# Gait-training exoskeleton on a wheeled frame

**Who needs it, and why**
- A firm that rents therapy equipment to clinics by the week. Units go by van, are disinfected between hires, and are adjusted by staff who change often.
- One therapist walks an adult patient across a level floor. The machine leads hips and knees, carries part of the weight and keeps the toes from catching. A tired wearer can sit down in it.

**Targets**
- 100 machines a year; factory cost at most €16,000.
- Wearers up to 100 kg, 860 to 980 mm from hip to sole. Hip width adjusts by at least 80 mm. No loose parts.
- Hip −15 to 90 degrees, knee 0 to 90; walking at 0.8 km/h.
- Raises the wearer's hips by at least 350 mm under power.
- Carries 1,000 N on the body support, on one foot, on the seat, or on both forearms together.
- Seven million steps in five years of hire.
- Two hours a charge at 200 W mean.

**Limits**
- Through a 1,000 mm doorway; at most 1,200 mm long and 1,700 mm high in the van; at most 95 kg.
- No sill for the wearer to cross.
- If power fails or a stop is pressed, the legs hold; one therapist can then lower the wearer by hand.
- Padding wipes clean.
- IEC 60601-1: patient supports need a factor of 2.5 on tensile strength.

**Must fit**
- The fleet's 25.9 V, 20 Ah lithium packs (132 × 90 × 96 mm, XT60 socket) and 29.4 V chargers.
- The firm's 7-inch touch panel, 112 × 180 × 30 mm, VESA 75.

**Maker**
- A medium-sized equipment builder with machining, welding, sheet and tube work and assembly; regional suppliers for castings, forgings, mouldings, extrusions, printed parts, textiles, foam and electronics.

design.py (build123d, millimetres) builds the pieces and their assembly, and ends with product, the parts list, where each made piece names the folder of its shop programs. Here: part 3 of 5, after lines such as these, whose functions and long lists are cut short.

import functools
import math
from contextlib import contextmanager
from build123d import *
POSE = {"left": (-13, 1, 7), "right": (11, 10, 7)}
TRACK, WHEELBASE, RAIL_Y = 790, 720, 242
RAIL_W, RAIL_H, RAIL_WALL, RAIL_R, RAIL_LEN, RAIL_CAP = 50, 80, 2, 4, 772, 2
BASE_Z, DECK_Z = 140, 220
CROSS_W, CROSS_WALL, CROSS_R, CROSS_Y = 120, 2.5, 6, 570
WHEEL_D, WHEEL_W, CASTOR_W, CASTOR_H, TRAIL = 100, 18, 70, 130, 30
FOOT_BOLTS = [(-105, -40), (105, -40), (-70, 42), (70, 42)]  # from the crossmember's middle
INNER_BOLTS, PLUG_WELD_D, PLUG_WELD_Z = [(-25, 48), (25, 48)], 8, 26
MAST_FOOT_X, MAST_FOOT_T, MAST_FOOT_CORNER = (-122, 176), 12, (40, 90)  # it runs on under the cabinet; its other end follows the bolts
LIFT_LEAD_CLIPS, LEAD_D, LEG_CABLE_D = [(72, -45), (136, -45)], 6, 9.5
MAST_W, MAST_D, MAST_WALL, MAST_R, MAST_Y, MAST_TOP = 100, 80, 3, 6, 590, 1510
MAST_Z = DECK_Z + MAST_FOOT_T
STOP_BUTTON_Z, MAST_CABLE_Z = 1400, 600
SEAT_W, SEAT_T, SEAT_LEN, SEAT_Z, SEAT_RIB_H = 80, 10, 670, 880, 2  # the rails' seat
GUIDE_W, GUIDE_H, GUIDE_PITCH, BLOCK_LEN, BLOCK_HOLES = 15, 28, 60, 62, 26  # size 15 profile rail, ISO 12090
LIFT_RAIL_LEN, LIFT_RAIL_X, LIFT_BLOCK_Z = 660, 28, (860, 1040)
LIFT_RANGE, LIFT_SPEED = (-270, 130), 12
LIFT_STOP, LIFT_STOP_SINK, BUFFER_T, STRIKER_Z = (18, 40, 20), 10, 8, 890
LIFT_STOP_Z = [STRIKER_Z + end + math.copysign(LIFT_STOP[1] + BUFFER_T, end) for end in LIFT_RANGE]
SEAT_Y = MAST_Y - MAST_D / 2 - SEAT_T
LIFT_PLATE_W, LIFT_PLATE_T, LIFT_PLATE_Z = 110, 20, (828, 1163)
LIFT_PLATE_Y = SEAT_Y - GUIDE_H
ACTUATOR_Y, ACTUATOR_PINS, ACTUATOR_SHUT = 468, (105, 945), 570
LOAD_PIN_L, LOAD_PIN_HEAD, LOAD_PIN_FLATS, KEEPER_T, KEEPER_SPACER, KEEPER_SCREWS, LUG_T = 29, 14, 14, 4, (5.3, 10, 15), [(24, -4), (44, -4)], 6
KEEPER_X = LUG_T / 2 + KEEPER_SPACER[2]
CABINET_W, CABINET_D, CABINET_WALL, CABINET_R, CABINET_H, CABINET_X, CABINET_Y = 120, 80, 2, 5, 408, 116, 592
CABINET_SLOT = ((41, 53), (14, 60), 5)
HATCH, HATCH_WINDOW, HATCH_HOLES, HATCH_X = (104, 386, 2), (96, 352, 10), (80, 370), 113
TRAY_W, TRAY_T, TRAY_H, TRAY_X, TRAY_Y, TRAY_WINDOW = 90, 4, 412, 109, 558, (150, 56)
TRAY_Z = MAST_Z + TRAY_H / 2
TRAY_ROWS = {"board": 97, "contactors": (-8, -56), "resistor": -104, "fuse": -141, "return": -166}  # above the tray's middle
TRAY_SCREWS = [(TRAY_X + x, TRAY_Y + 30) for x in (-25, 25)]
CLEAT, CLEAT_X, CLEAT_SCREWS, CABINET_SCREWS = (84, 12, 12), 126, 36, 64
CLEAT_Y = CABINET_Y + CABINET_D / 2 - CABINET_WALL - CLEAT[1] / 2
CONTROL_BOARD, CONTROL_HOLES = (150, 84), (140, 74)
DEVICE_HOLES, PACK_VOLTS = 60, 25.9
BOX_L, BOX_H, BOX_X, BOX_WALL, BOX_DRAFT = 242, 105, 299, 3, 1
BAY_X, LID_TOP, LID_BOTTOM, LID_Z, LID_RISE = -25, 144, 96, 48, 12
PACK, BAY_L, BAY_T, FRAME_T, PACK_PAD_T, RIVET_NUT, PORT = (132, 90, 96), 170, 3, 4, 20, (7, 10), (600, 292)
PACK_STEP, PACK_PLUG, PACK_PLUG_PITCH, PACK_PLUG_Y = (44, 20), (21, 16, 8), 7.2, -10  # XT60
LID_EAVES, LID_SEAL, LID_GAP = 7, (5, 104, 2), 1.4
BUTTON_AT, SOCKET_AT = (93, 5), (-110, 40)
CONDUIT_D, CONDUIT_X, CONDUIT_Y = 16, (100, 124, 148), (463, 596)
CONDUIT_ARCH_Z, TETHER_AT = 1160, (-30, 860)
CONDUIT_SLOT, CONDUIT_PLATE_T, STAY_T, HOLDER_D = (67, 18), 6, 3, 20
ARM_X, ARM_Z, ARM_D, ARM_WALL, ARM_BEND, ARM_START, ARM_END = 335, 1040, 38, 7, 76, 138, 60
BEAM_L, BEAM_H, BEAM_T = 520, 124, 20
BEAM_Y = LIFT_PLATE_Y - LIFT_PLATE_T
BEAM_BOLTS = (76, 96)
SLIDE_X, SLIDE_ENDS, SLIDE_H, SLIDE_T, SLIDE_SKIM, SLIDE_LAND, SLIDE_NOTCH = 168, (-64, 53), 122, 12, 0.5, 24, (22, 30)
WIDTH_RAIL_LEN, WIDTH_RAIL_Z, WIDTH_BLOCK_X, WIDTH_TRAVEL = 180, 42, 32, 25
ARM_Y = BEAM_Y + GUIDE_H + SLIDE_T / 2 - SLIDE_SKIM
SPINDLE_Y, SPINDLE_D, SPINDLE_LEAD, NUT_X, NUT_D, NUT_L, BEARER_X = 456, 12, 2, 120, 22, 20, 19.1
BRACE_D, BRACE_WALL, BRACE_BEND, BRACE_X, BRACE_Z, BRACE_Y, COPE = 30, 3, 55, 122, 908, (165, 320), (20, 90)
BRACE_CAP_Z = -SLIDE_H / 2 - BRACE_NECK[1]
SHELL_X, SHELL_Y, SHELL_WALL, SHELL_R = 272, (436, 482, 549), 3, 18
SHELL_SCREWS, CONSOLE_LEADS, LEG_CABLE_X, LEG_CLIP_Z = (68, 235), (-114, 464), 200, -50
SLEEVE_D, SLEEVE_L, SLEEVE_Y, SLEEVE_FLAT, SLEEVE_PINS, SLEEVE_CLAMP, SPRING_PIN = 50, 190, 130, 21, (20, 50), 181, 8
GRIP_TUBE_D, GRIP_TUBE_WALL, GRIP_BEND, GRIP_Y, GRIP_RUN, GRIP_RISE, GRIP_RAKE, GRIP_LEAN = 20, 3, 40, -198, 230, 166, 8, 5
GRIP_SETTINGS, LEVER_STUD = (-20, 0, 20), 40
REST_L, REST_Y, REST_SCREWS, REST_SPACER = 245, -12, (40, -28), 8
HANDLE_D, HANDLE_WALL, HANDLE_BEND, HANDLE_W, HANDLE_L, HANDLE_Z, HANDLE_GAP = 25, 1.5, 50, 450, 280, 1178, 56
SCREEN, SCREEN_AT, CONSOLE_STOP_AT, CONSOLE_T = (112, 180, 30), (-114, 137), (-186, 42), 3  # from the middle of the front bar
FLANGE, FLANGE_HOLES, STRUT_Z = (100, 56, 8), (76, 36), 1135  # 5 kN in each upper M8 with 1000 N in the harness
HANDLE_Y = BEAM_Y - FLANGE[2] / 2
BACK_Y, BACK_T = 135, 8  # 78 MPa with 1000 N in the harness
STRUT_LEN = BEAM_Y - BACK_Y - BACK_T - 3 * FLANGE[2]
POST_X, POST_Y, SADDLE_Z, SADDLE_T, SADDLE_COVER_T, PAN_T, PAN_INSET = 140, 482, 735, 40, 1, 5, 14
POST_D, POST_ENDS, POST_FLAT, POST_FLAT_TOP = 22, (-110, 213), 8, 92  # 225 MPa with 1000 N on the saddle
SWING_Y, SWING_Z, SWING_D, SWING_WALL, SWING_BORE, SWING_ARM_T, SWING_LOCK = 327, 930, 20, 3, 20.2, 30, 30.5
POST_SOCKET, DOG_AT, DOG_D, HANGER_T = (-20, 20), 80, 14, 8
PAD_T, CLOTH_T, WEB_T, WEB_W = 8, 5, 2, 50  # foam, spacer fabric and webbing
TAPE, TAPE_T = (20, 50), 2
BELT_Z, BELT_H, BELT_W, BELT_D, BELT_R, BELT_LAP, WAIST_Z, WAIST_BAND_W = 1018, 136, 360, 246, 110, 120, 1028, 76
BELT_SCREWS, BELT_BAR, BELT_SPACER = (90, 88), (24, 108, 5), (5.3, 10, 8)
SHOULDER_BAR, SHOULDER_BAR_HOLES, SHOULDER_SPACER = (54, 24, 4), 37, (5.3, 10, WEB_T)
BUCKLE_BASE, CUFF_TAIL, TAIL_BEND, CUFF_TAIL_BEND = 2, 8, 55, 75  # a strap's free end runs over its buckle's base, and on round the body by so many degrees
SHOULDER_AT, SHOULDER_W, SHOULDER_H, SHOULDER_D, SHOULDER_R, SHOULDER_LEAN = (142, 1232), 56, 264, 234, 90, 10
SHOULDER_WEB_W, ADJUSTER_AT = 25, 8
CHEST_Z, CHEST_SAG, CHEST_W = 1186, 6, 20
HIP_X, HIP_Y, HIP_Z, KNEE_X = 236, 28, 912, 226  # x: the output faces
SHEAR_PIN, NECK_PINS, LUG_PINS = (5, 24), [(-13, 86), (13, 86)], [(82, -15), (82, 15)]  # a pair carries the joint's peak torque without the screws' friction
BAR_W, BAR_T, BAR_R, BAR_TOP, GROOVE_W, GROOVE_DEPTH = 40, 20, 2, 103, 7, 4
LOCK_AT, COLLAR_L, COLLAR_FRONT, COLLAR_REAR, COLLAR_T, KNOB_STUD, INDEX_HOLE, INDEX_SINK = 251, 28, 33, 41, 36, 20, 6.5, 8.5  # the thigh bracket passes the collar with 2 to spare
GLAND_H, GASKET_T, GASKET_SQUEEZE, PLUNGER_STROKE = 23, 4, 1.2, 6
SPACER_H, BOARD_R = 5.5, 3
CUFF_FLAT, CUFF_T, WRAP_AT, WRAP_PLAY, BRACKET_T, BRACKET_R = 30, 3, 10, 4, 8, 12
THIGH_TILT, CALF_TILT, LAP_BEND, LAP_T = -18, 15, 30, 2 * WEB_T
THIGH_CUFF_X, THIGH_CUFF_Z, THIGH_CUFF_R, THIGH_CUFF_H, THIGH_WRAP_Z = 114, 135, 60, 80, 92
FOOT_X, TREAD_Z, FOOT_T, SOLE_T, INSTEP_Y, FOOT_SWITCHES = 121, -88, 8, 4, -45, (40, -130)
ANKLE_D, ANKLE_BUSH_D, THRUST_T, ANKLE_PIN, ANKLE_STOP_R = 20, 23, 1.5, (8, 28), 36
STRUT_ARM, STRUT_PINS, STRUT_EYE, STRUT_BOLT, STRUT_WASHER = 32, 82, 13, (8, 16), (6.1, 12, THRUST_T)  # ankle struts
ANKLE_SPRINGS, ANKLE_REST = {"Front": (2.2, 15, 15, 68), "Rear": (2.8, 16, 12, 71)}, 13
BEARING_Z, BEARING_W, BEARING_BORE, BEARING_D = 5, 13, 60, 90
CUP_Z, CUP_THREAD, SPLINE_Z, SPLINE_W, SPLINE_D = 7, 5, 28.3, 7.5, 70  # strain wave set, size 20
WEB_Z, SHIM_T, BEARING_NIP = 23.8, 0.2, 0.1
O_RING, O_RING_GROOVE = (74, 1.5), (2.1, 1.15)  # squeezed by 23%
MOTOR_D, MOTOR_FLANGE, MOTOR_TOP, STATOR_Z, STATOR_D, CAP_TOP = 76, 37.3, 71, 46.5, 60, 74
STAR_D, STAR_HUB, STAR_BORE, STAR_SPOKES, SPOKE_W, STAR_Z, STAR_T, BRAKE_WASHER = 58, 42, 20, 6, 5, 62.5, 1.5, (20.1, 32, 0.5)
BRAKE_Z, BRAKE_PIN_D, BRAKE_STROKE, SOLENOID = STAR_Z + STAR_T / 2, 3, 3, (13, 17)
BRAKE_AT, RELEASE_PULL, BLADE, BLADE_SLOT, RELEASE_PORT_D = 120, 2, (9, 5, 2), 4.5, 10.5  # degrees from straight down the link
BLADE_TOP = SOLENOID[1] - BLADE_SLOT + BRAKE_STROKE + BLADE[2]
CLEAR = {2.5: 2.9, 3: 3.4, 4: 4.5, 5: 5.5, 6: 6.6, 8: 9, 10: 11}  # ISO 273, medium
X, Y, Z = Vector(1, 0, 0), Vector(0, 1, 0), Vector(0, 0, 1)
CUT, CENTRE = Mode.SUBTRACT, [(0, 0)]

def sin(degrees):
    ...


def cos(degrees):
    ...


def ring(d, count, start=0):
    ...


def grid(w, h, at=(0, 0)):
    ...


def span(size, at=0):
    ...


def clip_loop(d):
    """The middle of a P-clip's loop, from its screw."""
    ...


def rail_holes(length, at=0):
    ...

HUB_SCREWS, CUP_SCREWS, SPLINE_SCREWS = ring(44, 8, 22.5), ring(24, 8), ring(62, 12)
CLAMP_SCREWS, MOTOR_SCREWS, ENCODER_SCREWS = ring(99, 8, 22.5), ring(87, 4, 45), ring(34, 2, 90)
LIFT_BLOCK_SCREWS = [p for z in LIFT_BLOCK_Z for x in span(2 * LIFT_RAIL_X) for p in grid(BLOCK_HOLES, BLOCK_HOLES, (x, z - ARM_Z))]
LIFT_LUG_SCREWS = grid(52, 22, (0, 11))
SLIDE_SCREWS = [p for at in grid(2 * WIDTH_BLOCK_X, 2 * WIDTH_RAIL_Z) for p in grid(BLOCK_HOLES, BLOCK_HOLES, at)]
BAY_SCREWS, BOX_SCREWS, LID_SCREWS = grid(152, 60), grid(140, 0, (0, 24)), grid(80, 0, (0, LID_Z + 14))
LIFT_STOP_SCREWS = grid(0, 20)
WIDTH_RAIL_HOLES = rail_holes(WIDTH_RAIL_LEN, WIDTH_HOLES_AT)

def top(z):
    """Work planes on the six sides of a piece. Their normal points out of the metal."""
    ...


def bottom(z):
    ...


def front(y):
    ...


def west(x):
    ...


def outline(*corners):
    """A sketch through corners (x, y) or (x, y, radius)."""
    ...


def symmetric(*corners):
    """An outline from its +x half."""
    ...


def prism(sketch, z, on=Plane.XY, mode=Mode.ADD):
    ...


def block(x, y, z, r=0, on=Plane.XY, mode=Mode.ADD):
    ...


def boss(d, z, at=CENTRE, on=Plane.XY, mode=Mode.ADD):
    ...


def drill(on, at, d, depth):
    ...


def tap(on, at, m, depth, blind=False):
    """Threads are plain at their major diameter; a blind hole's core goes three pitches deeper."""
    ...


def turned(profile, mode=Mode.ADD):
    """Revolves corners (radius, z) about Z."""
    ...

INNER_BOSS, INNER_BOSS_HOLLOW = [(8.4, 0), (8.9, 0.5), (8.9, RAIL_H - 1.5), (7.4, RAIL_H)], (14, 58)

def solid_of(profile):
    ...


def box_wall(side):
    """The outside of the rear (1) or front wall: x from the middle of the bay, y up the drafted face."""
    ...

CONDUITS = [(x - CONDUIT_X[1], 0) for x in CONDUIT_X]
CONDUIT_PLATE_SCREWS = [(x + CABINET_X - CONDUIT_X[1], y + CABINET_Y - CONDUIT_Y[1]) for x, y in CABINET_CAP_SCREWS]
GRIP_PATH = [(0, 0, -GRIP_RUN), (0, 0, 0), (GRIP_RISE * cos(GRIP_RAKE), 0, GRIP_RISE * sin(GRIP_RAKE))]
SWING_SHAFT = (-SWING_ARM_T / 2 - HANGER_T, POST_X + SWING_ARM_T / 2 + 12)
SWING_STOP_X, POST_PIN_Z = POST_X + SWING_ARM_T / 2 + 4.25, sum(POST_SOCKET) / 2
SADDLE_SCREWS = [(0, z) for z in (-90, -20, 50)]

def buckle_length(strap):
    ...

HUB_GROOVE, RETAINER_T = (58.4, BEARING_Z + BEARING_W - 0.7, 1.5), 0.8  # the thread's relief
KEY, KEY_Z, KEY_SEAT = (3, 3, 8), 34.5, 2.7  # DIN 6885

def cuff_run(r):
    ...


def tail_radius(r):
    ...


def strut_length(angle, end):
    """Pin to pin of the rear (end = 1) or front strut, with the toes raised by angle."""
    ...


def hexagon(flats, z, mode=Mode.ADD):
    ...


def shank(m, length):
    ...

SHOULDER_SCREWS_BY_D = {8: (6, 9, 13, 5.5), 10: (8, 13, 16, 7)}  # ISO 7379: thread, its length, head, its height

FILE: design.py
def make_shoulder_screw(d, length):
    m, thread, head, high = SHOULDER_SCREWS_BY_D[d]
    with BuildPart() as screw:
        turned([*shank(m, length + thread), (m / 2, -length), (d / 2 - 0.01, -length), (d / 2 - 0.01, 0), (head / 2, 0), (head / 2, high, 0.5), (0, high)])
        hexagon(d / 2, (high / 2, high), CUT)
    return screw.part


def make_load_pin():
    with BuildPart() as pin:
        turned([*shank(8, LOAD_PIN_L + 13), (4, -LOAD_PIN_L), (4.99, -LOAD_PIN_L), (4.99, 0), (9, 0), (9, LOAD_PIN_HEAD, 1), (0, LOAD_PIN_HEAD)])
        for y in span(LOAD_PIN_FLATS + 4):
            block(span(20), span(4, y), span(KEEPER_T + 0.3, KEEPER_X + (KEEPER_T - LOAD_PIN_L) / 2), mode=CUT)
    return pin.part


NUTS = {5: (8, 4.7, 6.2), 6: (10, 5.2, 7), 8: (13, 6.8, 9.2)}  # across flats, height, and height with a locking collar


def make_nut(m):
    flats, high, _ = NUTS[m]
    with BuildPart() as nut:
        hexagon(flats, (0, high))
        drill(top(high), CENTRE, m, high)
    return nut.part


def make_lock_nut(m):
    flats, high, collar = NUTS[m]
    with BuildPart() as nut:
        hexagon(flats, (0, high))
        boss(0.9 * flats, (high, collar))
        drill(top(collar), CENTRE, m, collar)
    return nut.part


def make_ring(bore, d, width):
    """Washers, spacers, seals, bearing rings, panel nuts and coil springs."""
    with BuildPart() as part:
        boss(d, (0, width))
        drill(top(width), CENTRE, bore, width)
    return part.part


def make_pin(d, length):
    with BuildPart() as pin:
        boss(d, (0, length))
        chamfer(pin.edges().filter_by(GeomType.CIRCLE), 0.06 * d)
    return pin.part


def make_grommet(hole, panel):
    r = hole / 2
    with BuildPart() as grommet:
        turned([(r - 2, 1.5), (r + 2.5, 1.5, 1), (r + 2.5, 0), (r, 0), (r, -panel), (r + 0.8, -panel), (r - 0.5, -panel - 2), (r - 2, -panel - 2)])
    return grommet.part


def make_retaining_ring(bore, d):
    with BuildPart() as clip:
        add(make_ring(bore, d, RETAINER_T))
        block((0, 40), span(4), (0, 2), mode=CUT)
    return clip.part


def make_friction_shim():
    with BuildPart() as shim:
        add(make_ring(16.2, 32, SHIM_T))
        drill(top(SHIM_T), CUP_SCREWS, CLEAR[CUP_THREAD], SHIM_T)
    return shim.part


def make_housing_seal():
    with BuildPart() as seal:
        Torus(sum(O_RING) / 2, O_RING[1] / 2)
    return seal.part


def make_cable_clip(d):
    loop = clip_loop(d)
    with BuildPart() as clip:
        block((-5, loop[0]), span(10), (0, 2))
        boss(d + 2, span(10), [loop], front(0))
        boss(d, span(10), [loop], front(0), CUT)
        drill(top(2), CENTRE, CLEAR[4], 2)
    return clip.part


def make_cable_gland():
    with BuildPart() as gland:
        turned([*shank(16, 7.5), (8, 0), (9, 0), (9, GLAND_H, 3.5), (0, GLAND_H)])
        hexagon(19, (0, 5))
        hexagon(19, (6.5, 15))
        drill(top(GLAND_H), CENTRE, 10, GLAND_H + 8)
    return gland.part


def make_gland_nut():
    with BuildPart() as nut:
        hexagon(20, (0, 4))
        drill(top(4), CENTRE, 16, 4)
    return nut.part


def make_conduit_fitting():
    with BuildPart() as fitting:
        turned([(6, -8), (7.3, -8), (8, -7.3), (8, 0), (10, 0), (10, 22, 1), (CONDUIT_D / 2, 22), (CONDUIT_D / 2, 4), (6, 4)])
        hexagon(20, (0, 4))
        drill(top(4), CENTRE, 12, 4)
    return fitting.part


def make_tube_plug():
    r = SWING_D / 2 - SWING_WALL
    with BuildPart() as plug:
        turned(solid_of([(r - 0.6, -5), (r + 0.02, -4), (r + 0.02, 0), (SWING_D / 2, 0), (SWING_D / 2, 3, 2)]))
    return plug.part


def make_solenoid_body():
    with BuildPart() as body:
        turned([*shank(8, 7), (4, 0), (SOLENOID[0] / 2, 0), (SOLENOID[0] / 2, SOLENOID[1], 1), (0, SOLENOID[1])])
        drill(bottom(-7), CENTRE, BRAKE_PIN_D + 0.06, 10)
        drill(top(SOLENOID[1]), CENTRE, BLADE[1] + 0.06, SOLENOID[1] - 2)
        block(span(2 * SOLENOID[0]), span(BLADE[1] + 0.2), span(2 * BLADE_SLOT, SOLENOID[1]), mode=CUT)
    return body.part


def make_brake_pin():
    tip, r, tail = (STAR_D - MOTOR_D) / 2 + 0.7, BRAKE_PIN_D / 2, BLADE[1] / 2 - 0.02
    with BuildPart() as pin:
        turned(solid_of([(r - 0.2, tip), (r, tip + 0.2), (r, 5.5), (tail, 5.5), (tail, BLADE_TOP)]))
        block(span(BLADE[0]), span(BLADE[1]), (BLADE_TOP - BLADE[2], BLADE_TOP), 2)
        tap(top(BLADE_TOP), CENTRE, 3, 6)
    return pin.part


def make_release_knob():
    stem, neck = BLADE[1] / 2 - 0.1, RELEASE_PORT_D / 2 - 0.5
    with BuildPart() as knob:
        turned([*shank(3, 5), (1.5, 0), (stem, 0), (stem, 3), (neck, 3), (neck, 10), (8, 11, 0.5), (8, 14, 1.5), (0, 14)])
    return knob.part


def make_star_knob():
    with BuildPart() as knob:
        turned([*shank(6, KNOB_STUD), (3, 0), (6, 0), (6, 10), (16, 12, 1), (16, 21, 3), (0, 21)])
        boss(9, (9, 22), ring(35, 7), mode=CUT)
    return knob.part


def make_ankle_spring(name, end):
    wire, outer = ANKLE_SPRINGS[name][:2]
    return make_ring(outer - 2 * wire, outer, strut_length(POSE["left"][2], end) - 2 * STRUT_EYE)


def make_ankle_bush():
    bore, r = ANKLE_D / 2 + 0.02, ANKLE_BUSH_D / 2 + 0.02
    with BuildPart() as bush:
        turned([(bore, -BAR_T), (r - 0.4, -BAR_T), (r, 0.6 - BAR_T), (r, 0), (15, 0), (15, THRUST_T), (bore, THRUST_T)])
    return bush.part


def make_parallel_key():
    with BuildPart() as key:
        block(span(KEY[2]), span(KEY[0]), (0, KEY[1]), KEY[0] / 2)
    return key.part


def make_flanged_bush():
    with BuildPart() as bush:
        turned([(6.02, -8), (6.6, -8), (7, -7.5), (7, 0), (10, 0), (10, 1), (6.02, 1)])
    return bush.part


def make_output_bearing_ring(outer):
    p, h, c = 37.1, 3.4, BEARING_W / 2
    with BuildPart() as race:
        if outer:
            turned([(p + 0.25, 0), (BEARING_D / 2, 0, 0.6), (BEARING_D / 2, 2 * c, 0.6), (p + 0.25, 2 * c), (p + 0.25, c + h), (p + 0.25 + h, c), (p + 0.25, c - h)])
        else:
            turned([(BEARING_BORE / 2, 0, 0.6), (p - 0.25, 0), (p - 0.25, c - h), (p, c - h), (p + h, c), (p, c + h), (p - 0.25, c + h), (p - 0.25, 2 * c), (BEARING_BORE / 2, 2 * c, 0.6)])
    return race.part


def make_circular_spline():
    with BuildPart() as spline:
        boss(SPLINE_D, (0, SPLINE_W))
        chamfer(spline.edges().filter_by(GeomType.CIRCLE), 0.7)
        drill(top(SPLINE_W), CENTRE, 50.9, SPLINE_W)
        drill(top(SPLINE_W), SPLINE_SCREWS, 3.5, SPLINE_W)
    return spline.part


def make_flexspline():
    teeth, rim = SPLINE_Z - CUP_Z, SPLINE_Z - CUP_Z + SPLINE_W
    with BuildPart() as cup:
        turned([(8, 0), (16, 0), (16, 0.3), (22.8, 0.3), (24.9, 2.4), (24.9, teeth - 0.6), (25.2, teeth), (25.2, rim), (24.3, rim), (24.3, 2.7), (22.5, 0.9), (16, 0.9), (16, 4.3), (8, 4.3)])
        drill(top(4.3), CUP_SCREWS, CLEAR[CUP_THREAD], 4.3)
    return cup.part


def make_wave_generator():
    with BuildPart() as cam:
        turned([(4.5, 0), (24.15, 0), (24.15, 7.2), (22.2, 7.2), (22.2, 5.5), (19.4, 5.5), (19.4, 7.2), (10.45, 7.2), (10.45, 12.2), (4.9, 12.2), (4.5, 11.8)])
        block(span(KEY[0]), (0, 5.9), (0, 13), mode=CUT)
    return cam.part


def make_motor_stator():
    with BuildPart() as stack:
        add(make_ring(43, STATOR_D, 10))
        with Locations((0, 0, 5)):
            with PolarLocations(21.5, 18):
                Box(2.4, 1.2, 10, mode=CUT)
        turned([(22.8, 0), (22.8, -4.5, 1.4), (28.2, -4.5, 1.4), (28.2, 0)])  # end windings
        turned([(22.8, 10), (28.2, 10), (28.2, 14.5, 1.4), (26, 14.5), (26, 15.2), (22, 15.2), (22, 14.5), (22.8, 14.5)])  # with the Hall sensors' board
    return stack.part


def make_motor_rotor():
    with BuildPart() as rotor:
        add(make_ring(33, 41.8, 14))
        with Locations((0, 0, 7)):
            with PolarLocations(20.9, 20):
                Box(4.8, 0.5, 14, mode=CUT)
    return rotor.part


def make_motor_encoder():
    with BuildPart() as reader:
        block(span(18), span(42), (0, 1.6), 8)
        block(span(5), span(5), (-0.5, 0))
        block((3, 9), span(8), (1.6, 3.6))  # keyed socket
        drill(top(1.6), ENCODER_SCREWS, 3.2, 1.6)
    return reader.part


def make_output_encoder_head():
    with BuildPart() as head:
        block(span(13.9), (37.4, 53.5), (0, 4), 1)
    return head.part


def make_plunger_body():
    with BuildPart() as body:
        turned([*shank(12, 20), (6, 0), (0, 0)])
        hexagon(14, (0, 7))
        drill(top(7), CENTRE, 6.06, 27)
    return body.part


def make_plunger_pin():
    with BuildPart() as pin:
        turned([(0, -26), (2.5, -26), (3, -25.5), (3, 7.3), (7.5, 7.3), (7.5, 14, 5), (12.5, 19, 3), (12.5, 25, 4), (0, 25)])
    return pin.part


def make_buckle(strap):
    length = buckle_length(strap)
    with BuildPart() as frame:
        block(span(length), span(strap + 8), (0, 9), 3)
        block(span(length), span(strap + 1), (BUCKLE_BASE, 9), mode=CUT)
        block(span(3, length / 2 - 7), span(strap + 1), (0, BUCKLE_BASE), mode=CUT)  # the fixed strap is sewn through it
    return frame.part


def make_buckle_cam(strap):
    over = BUCKLE_BASE + WEB_T
    with BuildPart() as cam:
        block(span(buckle_length(strap) - 8), span(strap + 0.9), (over + 1, 9), 2)
        block(span(4, -6), span(strap), (over - 0.4, over + 1))  # its teeth bite the strap
        boss(0.6 * strap, (9, 12))  # pressed, it lets go
        fillet(cam.edges().group_by(Axis.Z)[-1], 2)
    return cam.part


def make_chest_buckle_socket():
    with BuildPart() as socket:
        block((-8, 21), span(CHEST_W + 6), (0, 7.5), 3)
        block((-8, 11), span(CHEST_W + 1), (1.5, 6), mode=CUT)
        boss(10, (0, 7.5), grid(0, CHEST_W + 8, (3, 0)), mode=CUT)
        block(span(3, 16), span(CHEST_W + 1), (0, 7.5), mode=CUT)
    return socket.part


def make_chest_buckle_plug():
    with BuildPart() as plug:
        block((-21, -8), span(CHEST_W + 6), (0, 7.5), 3)
        block((-8, 9), span(CHEST_W + 0.8), (1.6, 5.9))
        for y in span(11):
            block((-6, 9), span(5, y), (0, 7.5), mode=CUT)
        block(span(3, -16), span(CHEST_W + 1), (0, 7.5), mode=CUT)
    return plug.part


def make_castor_stem():
    with BuildPart() as stem:
        turned(solid_of([(7, -50), (7, -6), (6, -6), (6, 19), (5, 20)]))
        hexagon(22, (-6, 0))
    return stem.part


def make_castor_fork():
    axle, gap = WHEEL_D / 2 - CASTOR_H, CASTOR_W - 2 * WHEEL_W - 1
    with BuildPart() as fork:
        boss(WHEEL_D - 8, span(gap), [(TRAIL, axle)], front(0))
        fillet(fork.edges().filter_by(GeomType.CIRCLE), 4)
        turned(solid_of([(15, -85, 10), (16, -30), (21, -24, 4), (21, -6.2, 3)]))
        block((TRAIL + 10, TRAIL + 52), span(26), (-38, -33), 6)  # brake pedal
        drill(top(0), CENTRE, 14.1, 50.2)
        boss(10.1, span(gap), [(TRAIL, axle)], front(0), CUT)
    return fork.part


def make_castor_wheels():
    outer, inner, r = CASTOR_W / 2, CASTOR_W / 2 - WHEEL_W, WHEEL_D / 2 - 6
    with BuildPart() as wheels:
        turned(solid_of([(20, -outer - 3, 60), (r, -outer, 2), (r, -inner), (5, -inner), (5, inner), (r, inner), (r, outer, 2), (20, outer + 3, 60)]))
    return wheels.part


def make_castor_tyre():
    with BuildPart() as tyre:
        turned([(WHEEL_D / 2 - 6, 0), (WHEEL_D / 2, 0, 3), (WHEEL_D / 2, WHEEL_W - 2, 4), (WHEEL_D / 2 - 6, WHEEL_W - 2)])
    return tyre.part


def rail_section(play=0):
    w, n = 7.5 + play, 5.5 + play
    return symmetric((w, 0), (w, 6.8), (n, 8.7), (n, 10.2), (w, 12), (w, 15 + play))


def make_guide_rail(length, holes_at=0):
    with BuildPart() as rail:
        prism(rail_section(), span(length), Plane.YZ)
        drill(top(15), [(x, 0) for x in rail_holes(length, holes_at)], 4.5, 15)
        drill(top(15), [(x, 0) for x in rail_holes(length, holes_at)], 7.5, 5.3)
    return rail.part


def make_guide_block():
    with BuildPart() as carriage:
        block(span(40), span(34), (4.3, GUIDE_H))
        block(span(BLOCK_LEN), span(33), (4.3, GUIDE_H - 1.2))
        prism(rail_section(0.05), span(BLOCK_LEN), Plane.YZ, CUT)
        tap(top(GUIDE_H), grid(BLOCK_HOLES, BLOCK_HOLES), 4, 5)
    return carriage.part


def make_actuator_housing():
    with BuildPart() as housing:
        block((-72, 26), span(52), (18, 63), 26)
        fillet(housing.faces().filter_by(Axis.Z).edges(), 2.5)
        prism(symmetric((14, -14, 14), (14, 19)), span(28), front(0))
        block(span(30), span(6.2), (-16, 12), mode=CUT)
        boss(10.2, span(30), on=front(0), mode=CUT)
        boss(42, (63, 155), [(-46, 0)])  # motor
        block((-60, 0), (26, 32), (34, 46), 2)  # the lever that lowers the wearer without power
        boss(38, (63, ACTUATOR_SHUT - 22))
        boss(41, (ACTUATOR_SHUT - 36, ACTUATOR_SHUT - 22))
        boss(25.3, (61, ACTUATOR_SHUT), mode=CUT)
    return housing.part


def make_actuator_rod():
    with BuildPart() as rod:
        turned(solid_of([(12.5, 63 - ACTUATOR_SHUT), (12.5, 10.5), (10.5, 12.5)]))
        boss(10.2, span(30), on=front(0), mode=CUT)
        block(span(30), span(6.2), (-10.5, 14), mode=CUT)
    return rod.part


def make_hand_grip():
    with BuildPart() as grip:
        bore = 0.97 * GRIP_TUBE_D / 2
        turned([(bore, -122), (15, -122, 2), (15, 4, 7), (0, 4), (0, 0), (bore, 0)])
    return grip.part


def make_clamping_lever():
    with BuildPart() as lever:
        turned([*shank(6, LEVER_STUD), (3, 0), (5, 0), (5, 3), (7, 4), (6.5, 20, 2), (0, 20)])
        prism(outline((0, 10), (45, 17, 2), (45, 23, 2), (0, 19)), span(8), front(0))
    return lever.part


def make_stop_button():
    with BuildPart() as button:
        turned(solid_of([(10, -47), (10, -14), (11, -14), (11, 0), (14.7, 0), (14.7, 11, 2), (9, 11), (9, 20), (20, 20, 1.5), (20, 39, 9)]))
    return button.part


def make_panel_part(d, deep):
    """A round switch or socket with a threaded neck."""
    with BuildPart() as part:
        turned(solid_of([(d / 2 - 1.5, -deep), (d / 2 - 1.5, -12), (d / 2, -12), (d / 2, 0), (d / 2 + 2, 0), (d / 2 + 1, 2), (d / 2 - 2, 2), (d / 2 - 2, 1)]))
    return part.part


def make_touch_screen():
    with BuildPart() as screen:
        block(span(SCREEN[0]), span(SCREEN[1]), (0, SCREEN[2]), 22)
        fillet(screen.edges().group_by(Axis.Z)[-1], 5)
        block(span(88), span(152), (SCREEN[2] - 0.6, SCREEN[2]), 4, mode=CUT)
        tap(bottom(0), grid(75, 75), 4, 8)
    return screen.part


PACK_SOCKET = (PACK_STEP[0] - PACK[0] / 2, PACK_PLUG_Y, PACK[2] - PACK_STEP[1] / 2)


def make_battery_pack():
    x, y, z = PACK_SOCKET
    with BuildPart() as pack:
        block(span(PACK[0]), span(PACK[1]), (0, PACK[2]), 5)
        block((-PACK[0], x), span(PACK[1]), span(PACK_STEP[1], z), mode=CUT)  # fingers reach the plug here through the open lid
        block(span(PACK_PLUG[1] - 2, -y), span(PACK_PLUG[2] - 2, z), (-7, 0), 2, west(x), CUT)
    return pack.part


def make_battery_plug():
    with BuildPart() as plug:
        block(span(PACK_PLUG[1]), span(PACK_PLUG[2]), (0, PACK_PLUG[0] - 7), 2)
        block(span(PACK_PLUG[1] - 2), span(PACK_PLUG[2] - 1.96), (-7, 0), 2)
        drill(bottom(-7), grid(PACK_PLUG_PITCH, 0), 5, PACK_PLUG[0])
    return plug.part


def make_tray_device(w, h, high):
    """A contactor, resistor, bus bar or fuse holder on its two-hole foot."""
    with BuildPart() as device:
        block(span(w), span(h), (0, high), 4)
        block(span(14), span(DEVICE_HOLES + 12), (0, 3), 5)
        drill(top(3), grid(0, DEVICE_HOLES), CLEAR[4], 3)
        boss(6, (high, high + 6), grid(0, 24))  # terminals
    return device.part


def make_hook_and_loop_tape():
    with BuildPart() as tape:
        block(span(TAPE[0]), span(TAPE[1]), (0, TAPE_T), 2)
    return tape.part


def make_foot_switch():
    with BuildPart() as pad:
        boss(30, (0, SOLE_T + 0.5))
    return pad.part


# Putting it together

class Frame:
    """Coordinates of a link. On the right side (-1) x is reversed, so that it always points outward."""

    def __init__(self, side=1, place=Location()):
        self.side, self.place = side, place

    def point(self, *p):
        return (self.place * Pos(self.side * p[0], p[1], p[2])).position

    def way(self, v):
        return self.point(*v) - self.point(0, 0, 0)

    def __call__(self, origin, z=Z, x=None):
        return Plane(self.point(*origin), self.way(x or (Y if abs(z.X) > 0.9 else X)), self.way(z)).location

    def swung(self, y, z, forward):
        return Frame(self.side, self.place * Pos(0, y, z) * Rot(-forward, 0, 0))


WORLD, SIDES = Frame(), {"left": 1, "right": -1}
PLACES, CLIPS, BODIES, JOINS, STEPS, BODY, LOCKED = {}, {}, {"base": []}, [], [[]], ["base"], ", thread lock"
JOINTS, STOPS, LOOPS, COUPLES, DRIVES, SPRINGS, CABLES, WHEELS, TOOLS = ([] for _ in range(9))


def point(place, *p):
    return (place * Pos(*p)).position


def direction(place, v):
    return point(place, *v) - place.position


def spots(place, at, z=0, flip=False):
    return [place * Pos(x, y, z) * Rot(180 * flip, 0, 0) for x, y in at]


def copy(piece, place, body=None):
    PLACES.setdefault(piece, []).append(place)
    name = f"{piece}-{len(PLACES[piece])}"
    BODIES.setdefault(body or BODY[-1], []).append(name)
    return name


def copies(piece, shape):
    return [place * shape for place in PLACES[piece]]


def step(names, way, travel=150):
    STEPS[-1].append({"put": list(names), "from": way, "travel": travel})


def join(name, others, how):
    JOINS.extend([name, other, how] for other in ([others] if isinstance(others, str) else others))


def put(piece, place, way=Z, travel=150, path=None, in_place=None, **joins):
    """Places one copy, which comes from `way` in its own coordinates, and names what it is joined to."""
    name = copy(piece, place)
    STEPS[-1].append({"put": [name], **({"path": path} if path else {"in_place": in_place} if in_place else {"from": direction(place, way), "travel": travel})})
    for how, others in joins.items():
        join(name, others, how)
    return name


def fasten(piece, places, travel=40):
    names = [copy(piece, place) for place in places]
    step(names, direction(places[0], Z), travel)
    return names


def locked(screw):
    """The screw with medium-strength thread lock; none is used next to ABS or PC."""
    return screw + LOCKED


def clip(name, place, d=LEAD_D):
    """A P-clip with its screw; CLIPS keeps the two ends of its loop for the cable."""
    out, high = clip_loop(d)
    put("Cable clip" if d == LEAD_D else "Large cable clip", place, travel=20)
    fasten("Button screw M4x8", [place * Pos(0, 0, 2)], 20)
    CLIPS[name] = [point(place, out, y, high) for y in span(12)]


def pad_on_tape(piece, seat, tapes, travel=40):
    """One half of each tape is stuck to its carrier, the other to the pad."""
    halves = [put("Hook and loop tape", seat * place, travel=10, glue=carrier) for carrier, place in tapes]
    return put(piece, seat * Pos(0, 0, TAPE_T), travel=travel, glue=halves)


def buckle(size, place, strap, threaded=False):
    """A cam buckle, sewn to the end of one strap."""
    names = [copy(f"{size} buckle", place), copy(f"{size} buckle cam", place)]
    STEPS[-1].append({"put": names, **({"along": strap} if threaded else {"from": direction(place, Z), "travel": 40})})
    join(names[0], strap, "sew")


def strap_up(name, place):
    """A fixed strap toward -x with its buckle at the place, and the strap that is pulled through it from +x."""
    def strap(piece, k, z, **way):
        return put(piece, place * Plane((k * WRAP_AT, 0, z), k * X, -Z).location, **way)
    fixed = strap(f"{name} strap", -1, 0, way=-Z)
    buckle("Wide", place * Rot(0, 0, 180), fixed)
    return [fixed, strap(f"{name} pull strap", 1, WEB_T + BUCKLE_BASE, in_place="threaded")]


def cuff_loop(name, place, shell_at, screws):
    """The webbing is sewn into a loop with the padding inside it, and laid on the bracket."""
    with group(f"{BODY[-1]} cuff", direction(shell_at, Z)):
        straps = strap_up(name, place)
        join(*straps, "sew")
        if name == "Thigh":
            r = tail_radius(THIGH_CUFF_R + CUFF_T + CLOTH_T) + WEB_T
            tail = PLACES["Thigh pull strap"][-1] * Pos(-WRAP_AT - buckle_length(WEB_W) / 2, 0, r) * Rot(0, CUFF_TAIL_BEND, 0)
            put("Pull ring", spots(tail, [(-2 * CUFF_TAIL, 0)], -r, True)[0], travel=20, sew=straps[1])
        for k, strap in zip((-1, 1), straps):
            put(f"{name} wrap", place * Plane((k * WRAP_AT, 0, -WEB_T), k * X, -Z).location, Y, sew=strap)
    fasten(f"{name} spacer", spots(shell_at, screws, -LAP_T), 10)


def cuff_pad(shell, place, r):
    sides = [Plane((k * (CUFF_FLAT / 2 + r), 0, CUFF_T + r + cuff_run(r)[-1] / 2), Z, -k * X).location for k in (1, -1)]
    tapes = [put("Hook and loop tape", place * side, travel=10, glue=shell) for side in sides]
    put(shell.rpartition("-")[0] + " pad", place * Pos(0, 0, CUFF_T + TAPE_T), Y, 130, glue=tapes)


def index_plunger(name, body, place):
    pin = copy("Index plunger pin", place, name)
    step([copy("Index plunger body", place, body), pin], direction(place, Z), 50)
    joint(name, "slide", body, name, place.position, direction(place, Z), (0, PLUNGER_STROKE))
    return pin


def through_clip(name, way):
    return sorted(CLIPS[name], key=way.dot)


@contextmanager
def group(name, way, travel=200):
    STEPS.append([])
    yield
    steps = STEPS.pop()
    STEPS[-1] += [{"group": name, "steps": steps}, {"put": ["@" + name], "from": way, "travel": travel}]


@contextmanager
def on(body):
    BODY.append(body)
    yield
    BODY.pop()


def joint(name, kind, parent, child, at, axis, limits=None, now=0, **words):
    JOINTS.append({"name": name, "type": kind, "on": parent, "moves": child, "at": at, "axis": axis, **({"range": [v - now for v in limits]} if limits else {}), **words})


def stop(name, values, a, b):
    STOPS.extend({"joint": name, "at": v, "between": [a, b]} for v in values)


def cable(d, finish, *legs):
    """Each leg is a body and the points that it carries."""
    flat = [(leg[0], Vector(p)) for leg in legs for p in leg[1:]]
    ways = [b[1] - a[1] for a, b in zip(flat, flat[1:])]
    CABLES.append({"d": d, "finish": finish, "through": [[body, p, (a + b).normalized()] for (body, p), a, b in zip(flat, ways[:1] + ways, ways + ways[-1:])]})


def stop_button(place, wall, path=None):
    put("Emergency stop button", place, travel=80)
    put("Stop button nut", place * Pos(0, 0, -wall - 6), -Z, 60, path)


def build_base():
    level = BASE_Z + RAIL_H / 2
    cross = put("Crossmember", Pos(0, CROSS_Y, level))
    for piece, bolts in (("Foot boss", FOOT_BOLTS), ("Inner boss", INNER_BOLTS)):
        for x, y in bolts:
            put(piece, Pos(x, CROSS_Y + y, BASE_Z), weld=cross)
    put("Actuator lug", WORLD((0, ACTUATOR_Y, ACTUATOR_PINS[0]), X, Y), -X, weld=cross)
    for s in SIDES.values():
        rail = put("Side rail", WORLD((s * TRACK / 2, RAIL_Y, level), -Y), s * X, weld=cross)
        for end in (1, -1):
            put("Castor boss", Pos(s * TRACK / 2, RAIL_Y + end * WHEELBASE / 2, CASTOR_H), -Z, weld=rail)
            put("Rail cap", WORLD((s * TRACK / 2, RAIL_Y + end * RAIL_LEN / 2, level), end * Y), weld=rail)
    for x, y in BAY_SCREWS:
        put("Rivet nut", Pos(BOX_X + BAY_X + x, CROSS_Y + y, DECK_Z - RIVET_NUT[1]), travel=20, crimp=cross)
    put("Rating plate", WORLD((272, CROSS_Y - CROSS_W / 2, 200), -Y), glue=cross)
    for side, s in SIDES.items():
        for end, y in zip(("front", "rear"), span(WHEELBASE, RAIL_Y)):
            name, place = f"{side} {end}", WORLD((s * TRACK / 2, y, CASTOR_H), Z, Y)
            axle = WORLD((s * TRACK / 2, y + TRAIL, WHEEL_D / 2), X)
            tyres = [copy("Castor tyre", axle * Pos(0, 0, z), f"{name} wheel") for z in (2 - CASTOR_W / 2, CASTOR_W / 2 - WHEEL_W)]
            step([copy("Castor stem", place), copy("Castor fork", place, f"{name} castor"), copy("Castor wheels", axle, f"{name} wheel"), *tyres], -Z, 60)
            # The castors are set with thread lock, and their brakes lie inside them; the therapist pushes the frame
            joint(f"{name} swivel", "hinge", "base", f"{name} castor", place.position, Z)
            joint(f"{name} wheel", "hinge", f"{name} castor", f"{name} wheel", axle.position, X)
            WHEELS.append([f"{name} wheel", *tyres])


def build_mast():
    foot_at, seat_at, rear = Pos(0, CROSS_Y, DECK_Z), WORLD((0, SEAT_Y, SEAT_Z), -Y), MAST_Y + MAST_D / 2
    with group("mast", Z):
        foot = put("Mast foot", foot_at)
        mast = put("Mast", Pos(0, MAST_Y, MAST_Z), weld=foot)
        put("Rail seat", seat_at * Pos(0, 0, -SEAT_T), weld=mast)  # TIG stitches
    fasten(locked("Cap screw M10x30"), spots(foot_at, FOOT_BOLTS, MAST_FOOT_T))
    fasten(locked("Cap screw M8x35"), spots(foot_at, INNER_BOLTS, INNER_BOSS_HOLLOW[1] - RAIL_H, True), 100)  # tightened to 18 N m
    for k, place in enumerate(spots(foot_at, LIFT_LEAD_CLIPS, MAST_FOOT_T)):
        clip(f"lift {k}", place * Rot(0, 0, -90))
    stop_button(WORLD((0, rear, STOP_BUTTON_Z), Y), MAST_WALL, [(0, -50, 0), (0, 0, 160)])
    put("Mast grommet", WORLD((MAST_W / 2, PORT[0], MAST_CABLE_Z), X), travel=20, snap=mast)
    put("Mast cap", Pos(0, MAST_Y, MAST_TOP))
    fasten("Tapping screw", spots(WORLD((0, rear, MAST_TOP - 9), Y), grid(50, 0)))
    for x in span(2 * LIFT_RAIL_X):
        place = WORLD((x, SEAT_Y, SEAT_Z), -Y, Z)
        blocks = [copy("Lift guide block", place * Pos(z - SEAT_Z, 0, 0), "pelvis") for z in LIFT_BLOCK_Z]
        put("Lift guide rail", place, travel=20)
        fasten(locked("Cap screw M4x16"), spots(place, [(z, 0) for z in rail_holes(LIFT_RAIL_LEN)], 9.7))
        for name in blocks:
            step([name], Z, 700)
    for z in LIFT_STOP_Z:
        lift_stop(seat_at * Pos(0, z - SEAT_Z, SEAT_RIB_H))
    clip("tether", WORLD((TETHER_AT[0], rear, TETHER_AT[1]), Y))


def lift_stop(place):
    name = put("Lift stop", place, travel=40)
    fasten(locked("Cap screw M6x20"), spots(place, LIFT_STOP_SCREWS, LIFT_STOP[2] - LIFT_STOP_SINK))
    return name


def conduit_plate(place):
    put("Conduit plate", place, travel=30)
    fasten("Button screw M4x16", spots(place, CONDUIT_PLATE_SCREWS, CONDUIT_PLATE_T))
    fasten("Conduit fitting", [at * Rot(0, 0, 90) for at in spots(place, CONDUITS, CONDUIT_PLATE_T)])


CONDUIT_PLATE_Z = (ARM_Z + BEAM_H / 2 + SHELL_WALL, MAST_Z + CABINET_H + 8)
LIFT_PORT = Vector(CABINET_X + sum(CABINET_SLOT[0]) / 2, CABINET_Y - CABINET_D / 2, MAST_Z + sum(CABINET_SLOT[1]) / 2)

def build_electrics():
    tray, box_at, cap = WORLD((TRAY_X, TRAY_Y, TRAY_Z), Y, Z), Pos(BOX_X, CROSS_Y, DECK_Z), Pos(CABINET_X, CABINET_Y, MAST_Z + CABINET_H)
    put("Electrics tray", tray, X, 500)
    fasten(locked("Button screw M6x12"), spots(Location(), TRAY_SCREWS, MAST_Z + TRAY_T))
    for piece, row in [("Return bar", TRAY_ROWS["return"]), ("Fuse holder", TRAY_ROWS["fuse"]), ("Braking resistor", TRAY_ROWS["resistor"]), *[("Contactor", row) for row in TRAY_ROWS["contactors"]]]:
        put(piece, tray * Pos(row, 0, TRAY_T))
        fasten("Button screw M4x8", spots(tray, grid(0, DEVICE_HOLES, (row, 0)), TRAY_T + 3))
    mount_board("Control board", tray * Pos(TRAY_ROWS["board"], 0, TRAY_T), CONTROL_HOLES, "Cap screw M3x12")
    cleat = Pos(CLEAT_X, CLEAT_Y, MAST_Z)
    put("Cabinet cleat", cleat, Y, 40)
    fasten(locked("Cap screw M5x20"), spots(cleat, grid(CLEAT_SCREWS, 0), CLEAT[2]), 25)
    with group("cabinet", Z, 450):
        cabinet = put("Cabinet", Pos(CABINET_X, CABINET_Y, MAST_Z))
        for piece, s, z in (("Large grommet", 1, PORT[1]), ("Small grommet", -1, MAST_CABLE_Z)):
            put(piece, WORLD((CABINET_X + s * CABINET_W / 2, PORT[0], z), s * X), travel=20, snap=cabinet)
        put("Slot grommet", WORLD(LIFT_PORT + Y * CABINET_WALL, Y), path=[(-10, 20, 0), (0, 0, -90)], glue=cabinet)
    fasten(locked("Button screw M5x12"), spots(WORLD((CLEAT_X, CABINET_Y + CABINET_D / 2, MAST_Z + CLEAT[2] / 2), Y), grid(CABINET_SCREWS, 0)))
    hatch = WORLD((HATCH_X, CABINET_Y + CABINET_D / 2, MAST_Z + CABINET_H / 2), Y)
    put("Cabinet hatch", hatch)
    fasten("Tapping screw", spots(hatch, grid(*HATCH_HOLES), HATCH[2]))
    put("Cabinet cap", cap)
    conduit_plate(Pos(CONDUIT_X[1], CONDUIT_Y[1], CONDUIT_PLATE_Z[1]))
    bay, walls = box_at * Pos(BAY_X, 0), [box_at * box_wall(s).location for s in (1, -1)]
    put("Battery tray", bay * Rot(0, 0, 90))
    put("Battery frame", bay * Pos(0, 0, BAY_T))
    fasten("Button screw M5x16", spots(bay, BAY_SCREWS, BAY_T + FRAME_T))
    with group("battery box", Z):
        put("Battery box", box_at)
        for piece, place in (("Power button", box_at * Pos(*BUTTON_AT, BOX_H)), ("Charging socket", walls[0] * Pos(*SOCKET_AT))):
            put(piece, place, travel=40)
            put(f"{piece} nut", place * Pos(0, 0, -BOX_WALL - 3), -Z, 30)
    fasten("Button screw M3x8", spots(walls[0], BOX_SCREWS))
    for place in spots(bay, grid(LID_TOP + 2 * LID_EAVES - LID_SEAL[0] - 1, 0), BOX_H):
        put("Lid seal", place, travel=20, glue="Battery box-1")
    pack = bay * Pos(0, 0, BAY_T)
    put("Battery plug", WORLD(point(pack, *PACK_SOCKET), -X), path=[(-12, 0, 0), (0, 0, 60)], press=put("Battery pack", pack))
    with group("lid", Z):
        put("Battery pad", bay * Pos(PACK_STEP[0] / 2, 0, BOX_H + LID_RISE - BOX_WALL - PACK_PAD_T), -Z, glue=put("Battery lid", box_at))
    for wall in walls:
        fasten("Button screw M3x8", spots(wall, LID_SCREWS))


def build_pelvis():
    plate, beam = WORLD((0, BEAM_Y, ARM_Z), -Y), WORLD((0, BEAM_Y - BEAM_T, ARM_Z), -Y)
    lug = WORLD((0, BEAM_Y, ACTUATOR_PINS[1]), -Y)
    with group("lift plate", -Y):
        put("Lift plate", plate * Pos(0, 0, -LIFT_PLATE_T))
        striker = lift_stop(WORLD((0, LIFT_PLATE_Y, STRIKER_Z), Y))
        for k, way in enumerate((-Z, Z)):
            place = WORLD(Vector(0, (LIFT_PLATE_Y + SEAT_Y - SEAT_RIB_H) / 2, STRIKER_Z) + way * LIFT_STOP[1] / 2, way)
            stop("lift", [LIFT_RANGE[k]], f"Lift stop-{k + 1}", put("Lift buffer", place, travel=20, glue=striker))
    fasten(locked("Cap screw M4x20"), spots(plate, LIFT_BLOCK_SCREWS, -4.4))
    put("Lift lug", lug)
    fasten(locked("Cap screw M6x25"), spots(lug, LIFT_LUG_SCREWS, 8))
    actuator = [copy(piece, WORLD((0, ACTUATOR_Y, z), Z, Y), body) for piece, z, body in zip(("Lift actuator housing", "Lift actuator rod"), ACTUATOR_PINS, ("base", "pelvis"))]
    step(actuator, -Y)
    for z, body, piece, length in zip(ACTUATOR_PINS, ("base", "pelvis"), ("Load pin", "Shoulder screw 10x30"), (LOAD_PIN_L, 30)):
        with on(body):
            put(piece, WORLD((length / 2, ACTUATOR_Y, z), X), travel=60)
            put("Lock nut M8", WORLD((-length / 2, ACTUATOR_Y, z), -X, Z), travel=40)
    with on("base"):
        keeper = WORLD((KEEPER_X, ACTUATOR_Y, ACTUATOR_PINS[0]), X)
        fasten("Keeper spacer", spots(keeper, KEEPER_SCREWS, -KEEPER_SPACER[2]))
        put("Pin keeper", keeper, path=[(0, 25, 0), (40, 0, 0)])
        fasten(locked("Cap screw M5x25"), spots(keeper, KEEPER_SCREWS, KEEPER_T))
    # The lift sets the hips' height, and the load pin tells how much of the wearer it carries. It goes down only as hips and knees bend.
    # In sitting down and rising both soles stay on the floor, which carries the legs; the lift stops if a sole's switches open
    joint("lift", "slide", "base", "pelvis", (0, ACTUATOR_Y, ACTUATOR_PINS[1]), Z, LIFT_RANGE, after=posture(*[planted(SEATED_FOOT, 0, LIFT_RANGE[0])] * 2))
    DRIVES.append({"joint": "lift", "by": actuator, "rated": 3000, "peak": 3000, "speed": LIFT_SPEED, "brake": True})
    put("Pelvis beam", plate)
    fasten(locked("Cap screw M8x35"), spots(beam, grid(*BEAM_BOLTS)), 50)
    for side, s in SIDES.items():
        at = Frame(s)
        clip(f"{side} leg", at((LEG_CABLE_X - clip_loop(LEG_CABLE_D)[0], BEAM_Y - BEAM_T, ARM_Z + LEG_CLIP_Z), -Y), LEG_CABLE_D)
        for z in span(2 * WIDTH_RAIL_Z, ARM_Z):
            rail = at((SLIDE_X, BEAM_Y, z), Y)
            put("Width guide rail", rail)
            fasten(locked("Cap screw M4x20"), spots(rail, [(x, 0) for x in WIDTH_RAIL_HOLES], 9.7))  # class 12.9, tightened to 3.9 N m
            with on(f"{side} arm"):
                for x in span(2 * WIDTH_BLOCK_X):
                    put("Width guide block", rail * Pos(x, 0, 0), X, 200)
        with on(f"{side} arm"):
            with group(f"{side} arm frame", Y):
                slide = put(f"{side.title()} slide plate", at((SLIDE_X, ARM_Y, ARM_Z)))
                tube = put("Arm tube", at((ARM_X, ARM_Y, ARM_Z), -Y), X, weld=slide)
                cap = put("Brace cap", at((BRACE_X, ARM_Y, ARM_Z + BRACE_CAP_Z)), -Z, weld=slide)
                put(f"{side.title()} arm brace", Pos(s * ARM_X, ARM_Y, ARM_Z), -Z, weld=[cap, tube])
            fasten(locked("Cap screw M4x16"), spots(at((SLIDE_X, ARM_Y, ARM_Z), Y), SLIDE_SCREWS, SLIDE_T / 2))
    axis = WORLD((0, SPINDLE_Y, ARM_Z), X, -Y)
    with group("width drive", -Y):
        with on("width screw"):
            screw = put("Width lead screw", axis * Pos(0, 0, -160))
            put("Thumb wheel", axis, travel=200)
            put(locked("Set screw M6x12"), WORLD((0, SPINDLE_Y - SPINDLE_D / 2 - 12, ARM_Z), -Y), travel=40)
        for side, s in SIDES.items():
            at = Frame(s)
            with group(f"{side} bearer", s * X):
                put("Flanged bush", at((BEARER_X - 8, SPINDLE_Y, ARM_Z), -X), press=put("Spindle bearer", at((BEARER_X, SPINDLE_Y, ARM_Z), X)))
            with on(f"{side} arm"), group(f"{side} nut", s * X):
                carrier = put("Nut carrier", at((NUT_X, SPINDLE_Y, ARM_Z), X))
                nut = put("Width nut", at((NUT_X - NUT_L / 2, SPINDLE_Y, ARM_Z), X), glue=carrier)
            joint(f"{side} width", "slide", "pelvis", f"{side} arm", at.point(SLIDE_X, ARM_Y, ARM_Z), s * X, span(2 * WIDTH_TRAVEL))
            stop(f"{side} width", span(2 * WIDTH_TRAVEL), carrier, "Pelvis beam-1")
            COUPLES.append({"follows": f"{side} width", "drive": "width wheel", "ratio": SPINDLE_LEAD / 360, "between": [nut, screw], "unit": True})
    joint("width wheel", "hinge", "pelvis", "width screw", axis.position, X, span(720 * WIDTH_TRAVEL / SPINDLE_LEAD))
    fasten("Cap screw M5x20", spots(beam, grid(2 * BEARER_X, 40), 10))
    for side, s in SIDES.items():
        with on(f"{side} arm"):
            fasten(locked("Cap screw M5x20"), spots(Frame(s)((NUT_X, ARM_Y, ARM_Z), Y), grid(0, 16), SLIDE_T / 2))
    for side, s in SIDES.items():
        for end, way in (("front", -Y), ("rear", Y)):
            put(f"{side.title()} {end} shell", Pos(0, SHELL_Y[1], ARM_Z), way, 90)
    for way in (Z, -Z):
        fasten("Button screw M3x8", spots(WORLD((0, SHELL_Y[1], ARM_Z), way), [p for x in SHELL_SCREWS for p in grid(2 * x, 10)], BEAM_H / 2 + SHELL_WALL), 20)
    conduit_plate(Pos(CONDUIT_X[1], CONDUIT_Y[0], CONDUIT_PLATE_Z[0]) * Rot(0, 0, 180))
    put("Shell grommet", Pos(*CONSOLE_LEADS, CONDUIT_PLATE_Z[0]), travel=20, snap="Right front shell-1")


def build_handle():
    flange, under = WORLD((0, BEAM_Y, STRUT_Z), -Y), HANDLE_Z - HANDLE_D / 2
    console, stay_at, hanger_at = Pos(0, HANDLE_Y, under), Pos(CONDUIT_X[1], CONDUIT_Y[1], under), WORLD((SWING_SHAFT[0], SWING_Y, SWING_Z), X)
    with group("handle", -Y, 8):
        handle = put("Push handle", Pos(0, HANDLE_Y, HANDLE_Z), Y, 40, weld=put("Handle flange", flange))
        put("Console plate", console * Pos(0, 0, -CONSOLE_T), -Z, weld=handle)
        stay = put("Conduit stay", stay_at * Pos(0, 0, -STAY_T), -Z, weld=handle)
        for place in spots(stay_at, CONDUITS):
            put("Conduit holder", place, travel=20, snap=stay)
        put("Touch screen", console * Pos(*SCREEN_AT))
        fasten("Button screw M4x8", spots(console, grid(75, 75, SCREEN_AT), -CONSOLE_T, True))
        stop_button(console * Pos(*CONSOLE_STOP_AT), CONSOLE_T)
    STEPS[-1][-1] = {"put": ["@handle"], "path": [(0, 0, 150), (0, 40, 0), (0, 0, 300)]}
    with group("back strut", -Y):
        strut = put("Back strut", flange * Pos(0, 0, 2 * FLANGE[2]), weld=put("Strut flange", flange * Pos(0, 0, FLANGE[2])))
        put("Strut flange", flange * Pos(0, 0, 2 * FLANGE[2] + STRUT_LEN), weld=strut)
        hanger = put("Saddle hanger", hanger_at, -Y, weld=strut)
        put("Saddle shaft", Pos(0, SWING_Y, SWING_Z), X, weld=hanger)  # both with 309L filler, on the side away from the arm
        put("Saddle dog", hanger_at * Pos(0, DOG_AT), weld=hanger)
    fasten(locked("Cap screw M8x35"), spots(flange, grid(*FLANGE_HOLES), 2 * FLANGE[2]))


def build_saddle():
    pan_at = WORLD((POST_X, POST_Y - POST_FLAT, SADDLE_Z), -Y)
    with on("saddle"), group("saddle", X):
        arm = put("Saddle arm", WORLD((POST_X, SWING_Y, SWING_Z), X))
        post = put("Saddle post", Pos(POST_X, POST_Y, SADDLE_Z), -Z)
        put("Spring pin 8x30", WORLD((POST_X - SWING_ARM_T / 2, POST_Y, SWING_Z + POST_PIN_Z), X), travel=40, press=[arm, post])
        pan = put("Saddle pan", pan_at)
        fasten(locked("Countersunk screw M6x20"), spots(pan_at, SADDLE_SCREWS, PAN_T))
        cushion = pad_on_tape("Saddle cushion", pan_at * Pos(0, 0, PAN_T), [(pan, Pos(x, y)) for x, y in [*grid(80, 0, (0, 30)), (0, -55)]])
        cover = put("Saddle cover", pan_at * Pos(0, 0, PAN_T + TAPE_T), glue=cushion)
        put("Saddle patch", pan_at * Pos(0, 20, PAN_T + TAPE_T + SADDLE_T), glue=cover)
    STEPS[-1][-1] = {"put": ["@saddle"], "path": [(50, 0, 0), (0, 0, -200), (400, 0, 0)]}
    screw = put(locked("Cap screw M5x16"), Pos(SWING_STOP_X, SWING_Y, SWING_Z + SWING_D / 2), travel=30)
    for x, way in zip(SWING_SHAFT, (-X, X)):
        put("Tube plug", WORLD((x, SWING_Y, SWING_Z), way), travel=20, press="Saddle shaft-1")
    pin = index_plunger("saddle pin", "saddle", WORLD((POST_X, SWING_Y, SWING_Z - SWING_LOCK), -Z))
    # Behind a standing wearer it goes in half swung. At the shaft's outer end it turns all the way only under a raised leg
    joint("saddle", "turn-slide", "pelvis", "saddle", (POST_X, SWING_Y, SWING_Z), -X, range={"turn": [0, 90], "slide": [0, POST_X]}, holds_by=[pin, "Saddle shaft-1"],
          after={"saddle pin": PLUNGER_STROKE, "left hip": 90 - POSE["left"][0], "saddle.turn": 90})
    stop("saddle.slide", [0], screw, arm)
    stop("saddle.slide", [POST_X], "Saddle hanger-1", arm)


def build_harness():
    face = WORLD((0, BACK_Y, STRUT_Z), -Y)

    def bar(name, place, holes, spacer, thick, screw):
        fasten(f"{name} spacer", spots(place, holes), 20)
        piece = put(f"{name} bar", place * Pos(0, 0, spacer), travel=20)
        fasten(screw, spots(place, holes, spacer + thick))
        fasten("Lock nut M5", spots(place, holes, -BACK_T, True), 20)
        return piece

    def waist(depth, z=WAIST_Z):
        return WORLD((0, BACK_Y - depth, z), -Y)
    plate = put("Back plate", face * Pos(0, 0, -BACK_T))
    fasten("Countersunk screw M8x30", spots(face, grid(*FLANGE_HOLES)))
    fasten("Lock nut M8", spots(face, grid(*FLANGE_HOLES), -BACK_T - FLANGE[2], True))
    pad_on_tape("Back pad", face, [(plate, Pos(x, y) * Rot(0, 0, 90)) for x, y in [*grid(100, 0, (0, 120)), (0, -34)]])
    with group("belt", -Y):
        strap = put("Waist strap", waist(0))
        buckle("Wide", waist(BELT_D + 4 * WEB_T), strap, threaded=True)
        wide = put("Waist band", waist(WEB_T), Y, sew=strap)
        belt = put("Waist belt", waist(2 * WEB_T, BELT_Z), Y, sew=wide)
        put("Belt flap", waist(BELT_D + 2 * WEB_T, BELT_Z - 95) * Pos(35, 0) * Rot(0, 0, 28), sew=belt)
    bars = [bar("Belt", waist(0) * Pos(x, 0), grid(0, BELT_SCREWS[1]), BELT_SPACER[2], BELT_BAR[2], "Countersunk screw M5x30") for x in span(BELT_SCREWS[0])]
    pad_on_tape("Lumbar pad", waist(BELT_SPACER[2] + BELT_BAR[2]), zip(bars, [Pos(x, 0) for x in span(BELT_SCREWS[0])]))
    straps, pad = [], WEB_T + SHOULDER_BAR[2]
    chest = BACK_Y - pad - SHOULDER_D
    for side, s in SIDES.items():
        at = Frame(s)((SHOULDER_AT[0], BACK_Y, SHOULDER_AT[1]), -Y, Vector(-sin(SHOULDER_LEAN), 0, cos(SHOULDER_LEAN)))
        with group(f"{side} shoulder", -Y):
            webbing = put("Shoulder webbing", at)
            buckle("Shoulder", at * Pos(ADJUSTER_AT, 0, pad + SHOULDER_D + WEB_T), webbing, threaded=True)
        bar("Shoulder", at * Rot(0, 0, 90), grid(SHOULDER_BAR_HOLES, 0), SHOULDER_SPACER[2], SHOULDER_BAR[2], "Countersunk screw M5x25")
        loop = put("Shoulder strap", at * Pos(0, 0, pad), -s * Y, 70, sew=webbing)
        straps.append(put("Chest strap", Frame(s)((0, chest, CHEST_Z), -Y, Vector(cos(CHEST_SAG), 0, sin(CHEST_SAG))), in_place="threaded", sew=loop))
    halves = [copy(piece, WORLD((0, chest - WEB_T, CHEST_Z + 1), -Y)) for piece in ("Narrow buckle", "Narrow buckle plug")]
    step(halves, -Y, 40)
    for half, strap in zip(halves, straps):  # the chest straps are elastic, and the buckle parts between them
        join(half, strap, "sew")
    put("Strap tail", WORLD((-29, chest - WEB_T, CHEST_Z + 8), -Y), sew=straps[1])


def build_armrest(side):
    s = SIDES[side]
    at = Frame(s)
    sleeve, rest = at((ARM_X, SLEEVE_Y, ARM_Z), -Y, -Z), Pos(s * ARM_X, 0, ARM_Z + SLEEVE_FLAT)
    name = put("Arm sleeve", sleeve)
    for z in SLEEVE_PINS:
        put("Spring pin 8x50", at((ARM_X, SLEEVE_Y - z, ARM_Z - SLEEVE_D / 2)), travel=70, press=[name, name.replace("sleeve", "tube")])
    put("Hip bracket", at((HIP_X, HIP_Y, HIP_Z)), -Z)
    fasten(locked("Cap screw M8x30"), [at((ARM_X, y, ARM_Z - SLEEVE_FLAT - 20), -Z) for y in span(22, HIP_Y)], 70)
    tube = at((ARM_X, GRIP_Y, ARM_Z), -Y, Vector(-sin(GRIP_LEAN), 0, cos(GRIP_LEAN)))
    put("Hand grip", tube * Pos(GRIP_PATH[-1]) * Rot(0, 90 - GRIP_RAKE, 0), press=put(f"{side.title()} grip tube", tube))
    far_wall = math.sqrt((GRIP_TUBE_D / 2 - GRIP_TUBE_WALL) ** 2 - shank(6, 0)[1][0] ** 2)
    put("Clamping lever", at((ARM_X, SLEEVE_Y - SLEEVE_CLAMP, ARM_Z + far_wall - LEVER_STUD), -Z, -Y), travel=50)
    put("Rest spacer", rest * Pos(0, sum(REST_SCREWS) / 2))
    trough = put("Forearm trough", rest * Pos(0, REST_Y, REST_SPACER))
    fasten(locked("Button screw M5x20"), spots(rest, [(0, y) for y in REST_SCREWS], REST_SPACER + 2))
    pad_on_tape("Forearm pad", rest * Pos(0, REST_Y, REST_SPACER + 2), [(trough, Pos(0, y)) for y in span(180)], 100)


def mount_board(piece, place, holes, screw):
    fasten("Board spacer", spots(place, grid(*holes)))
    put(piece, place * Pos(0, 0, SPACER_H))
    fasten(locked(screw), spots(place, grid(*holes), SPACER_H + 1.6))


def shear_pins(places, pieces):
    for place in places:
        put("Spring pin 5x24", place * Pos(0, 0, -SHEAR_PIN[1]), travel=30, press=pieces)


def latest(piece):
    return f"{piece}-{len(PLACES[piece])}"
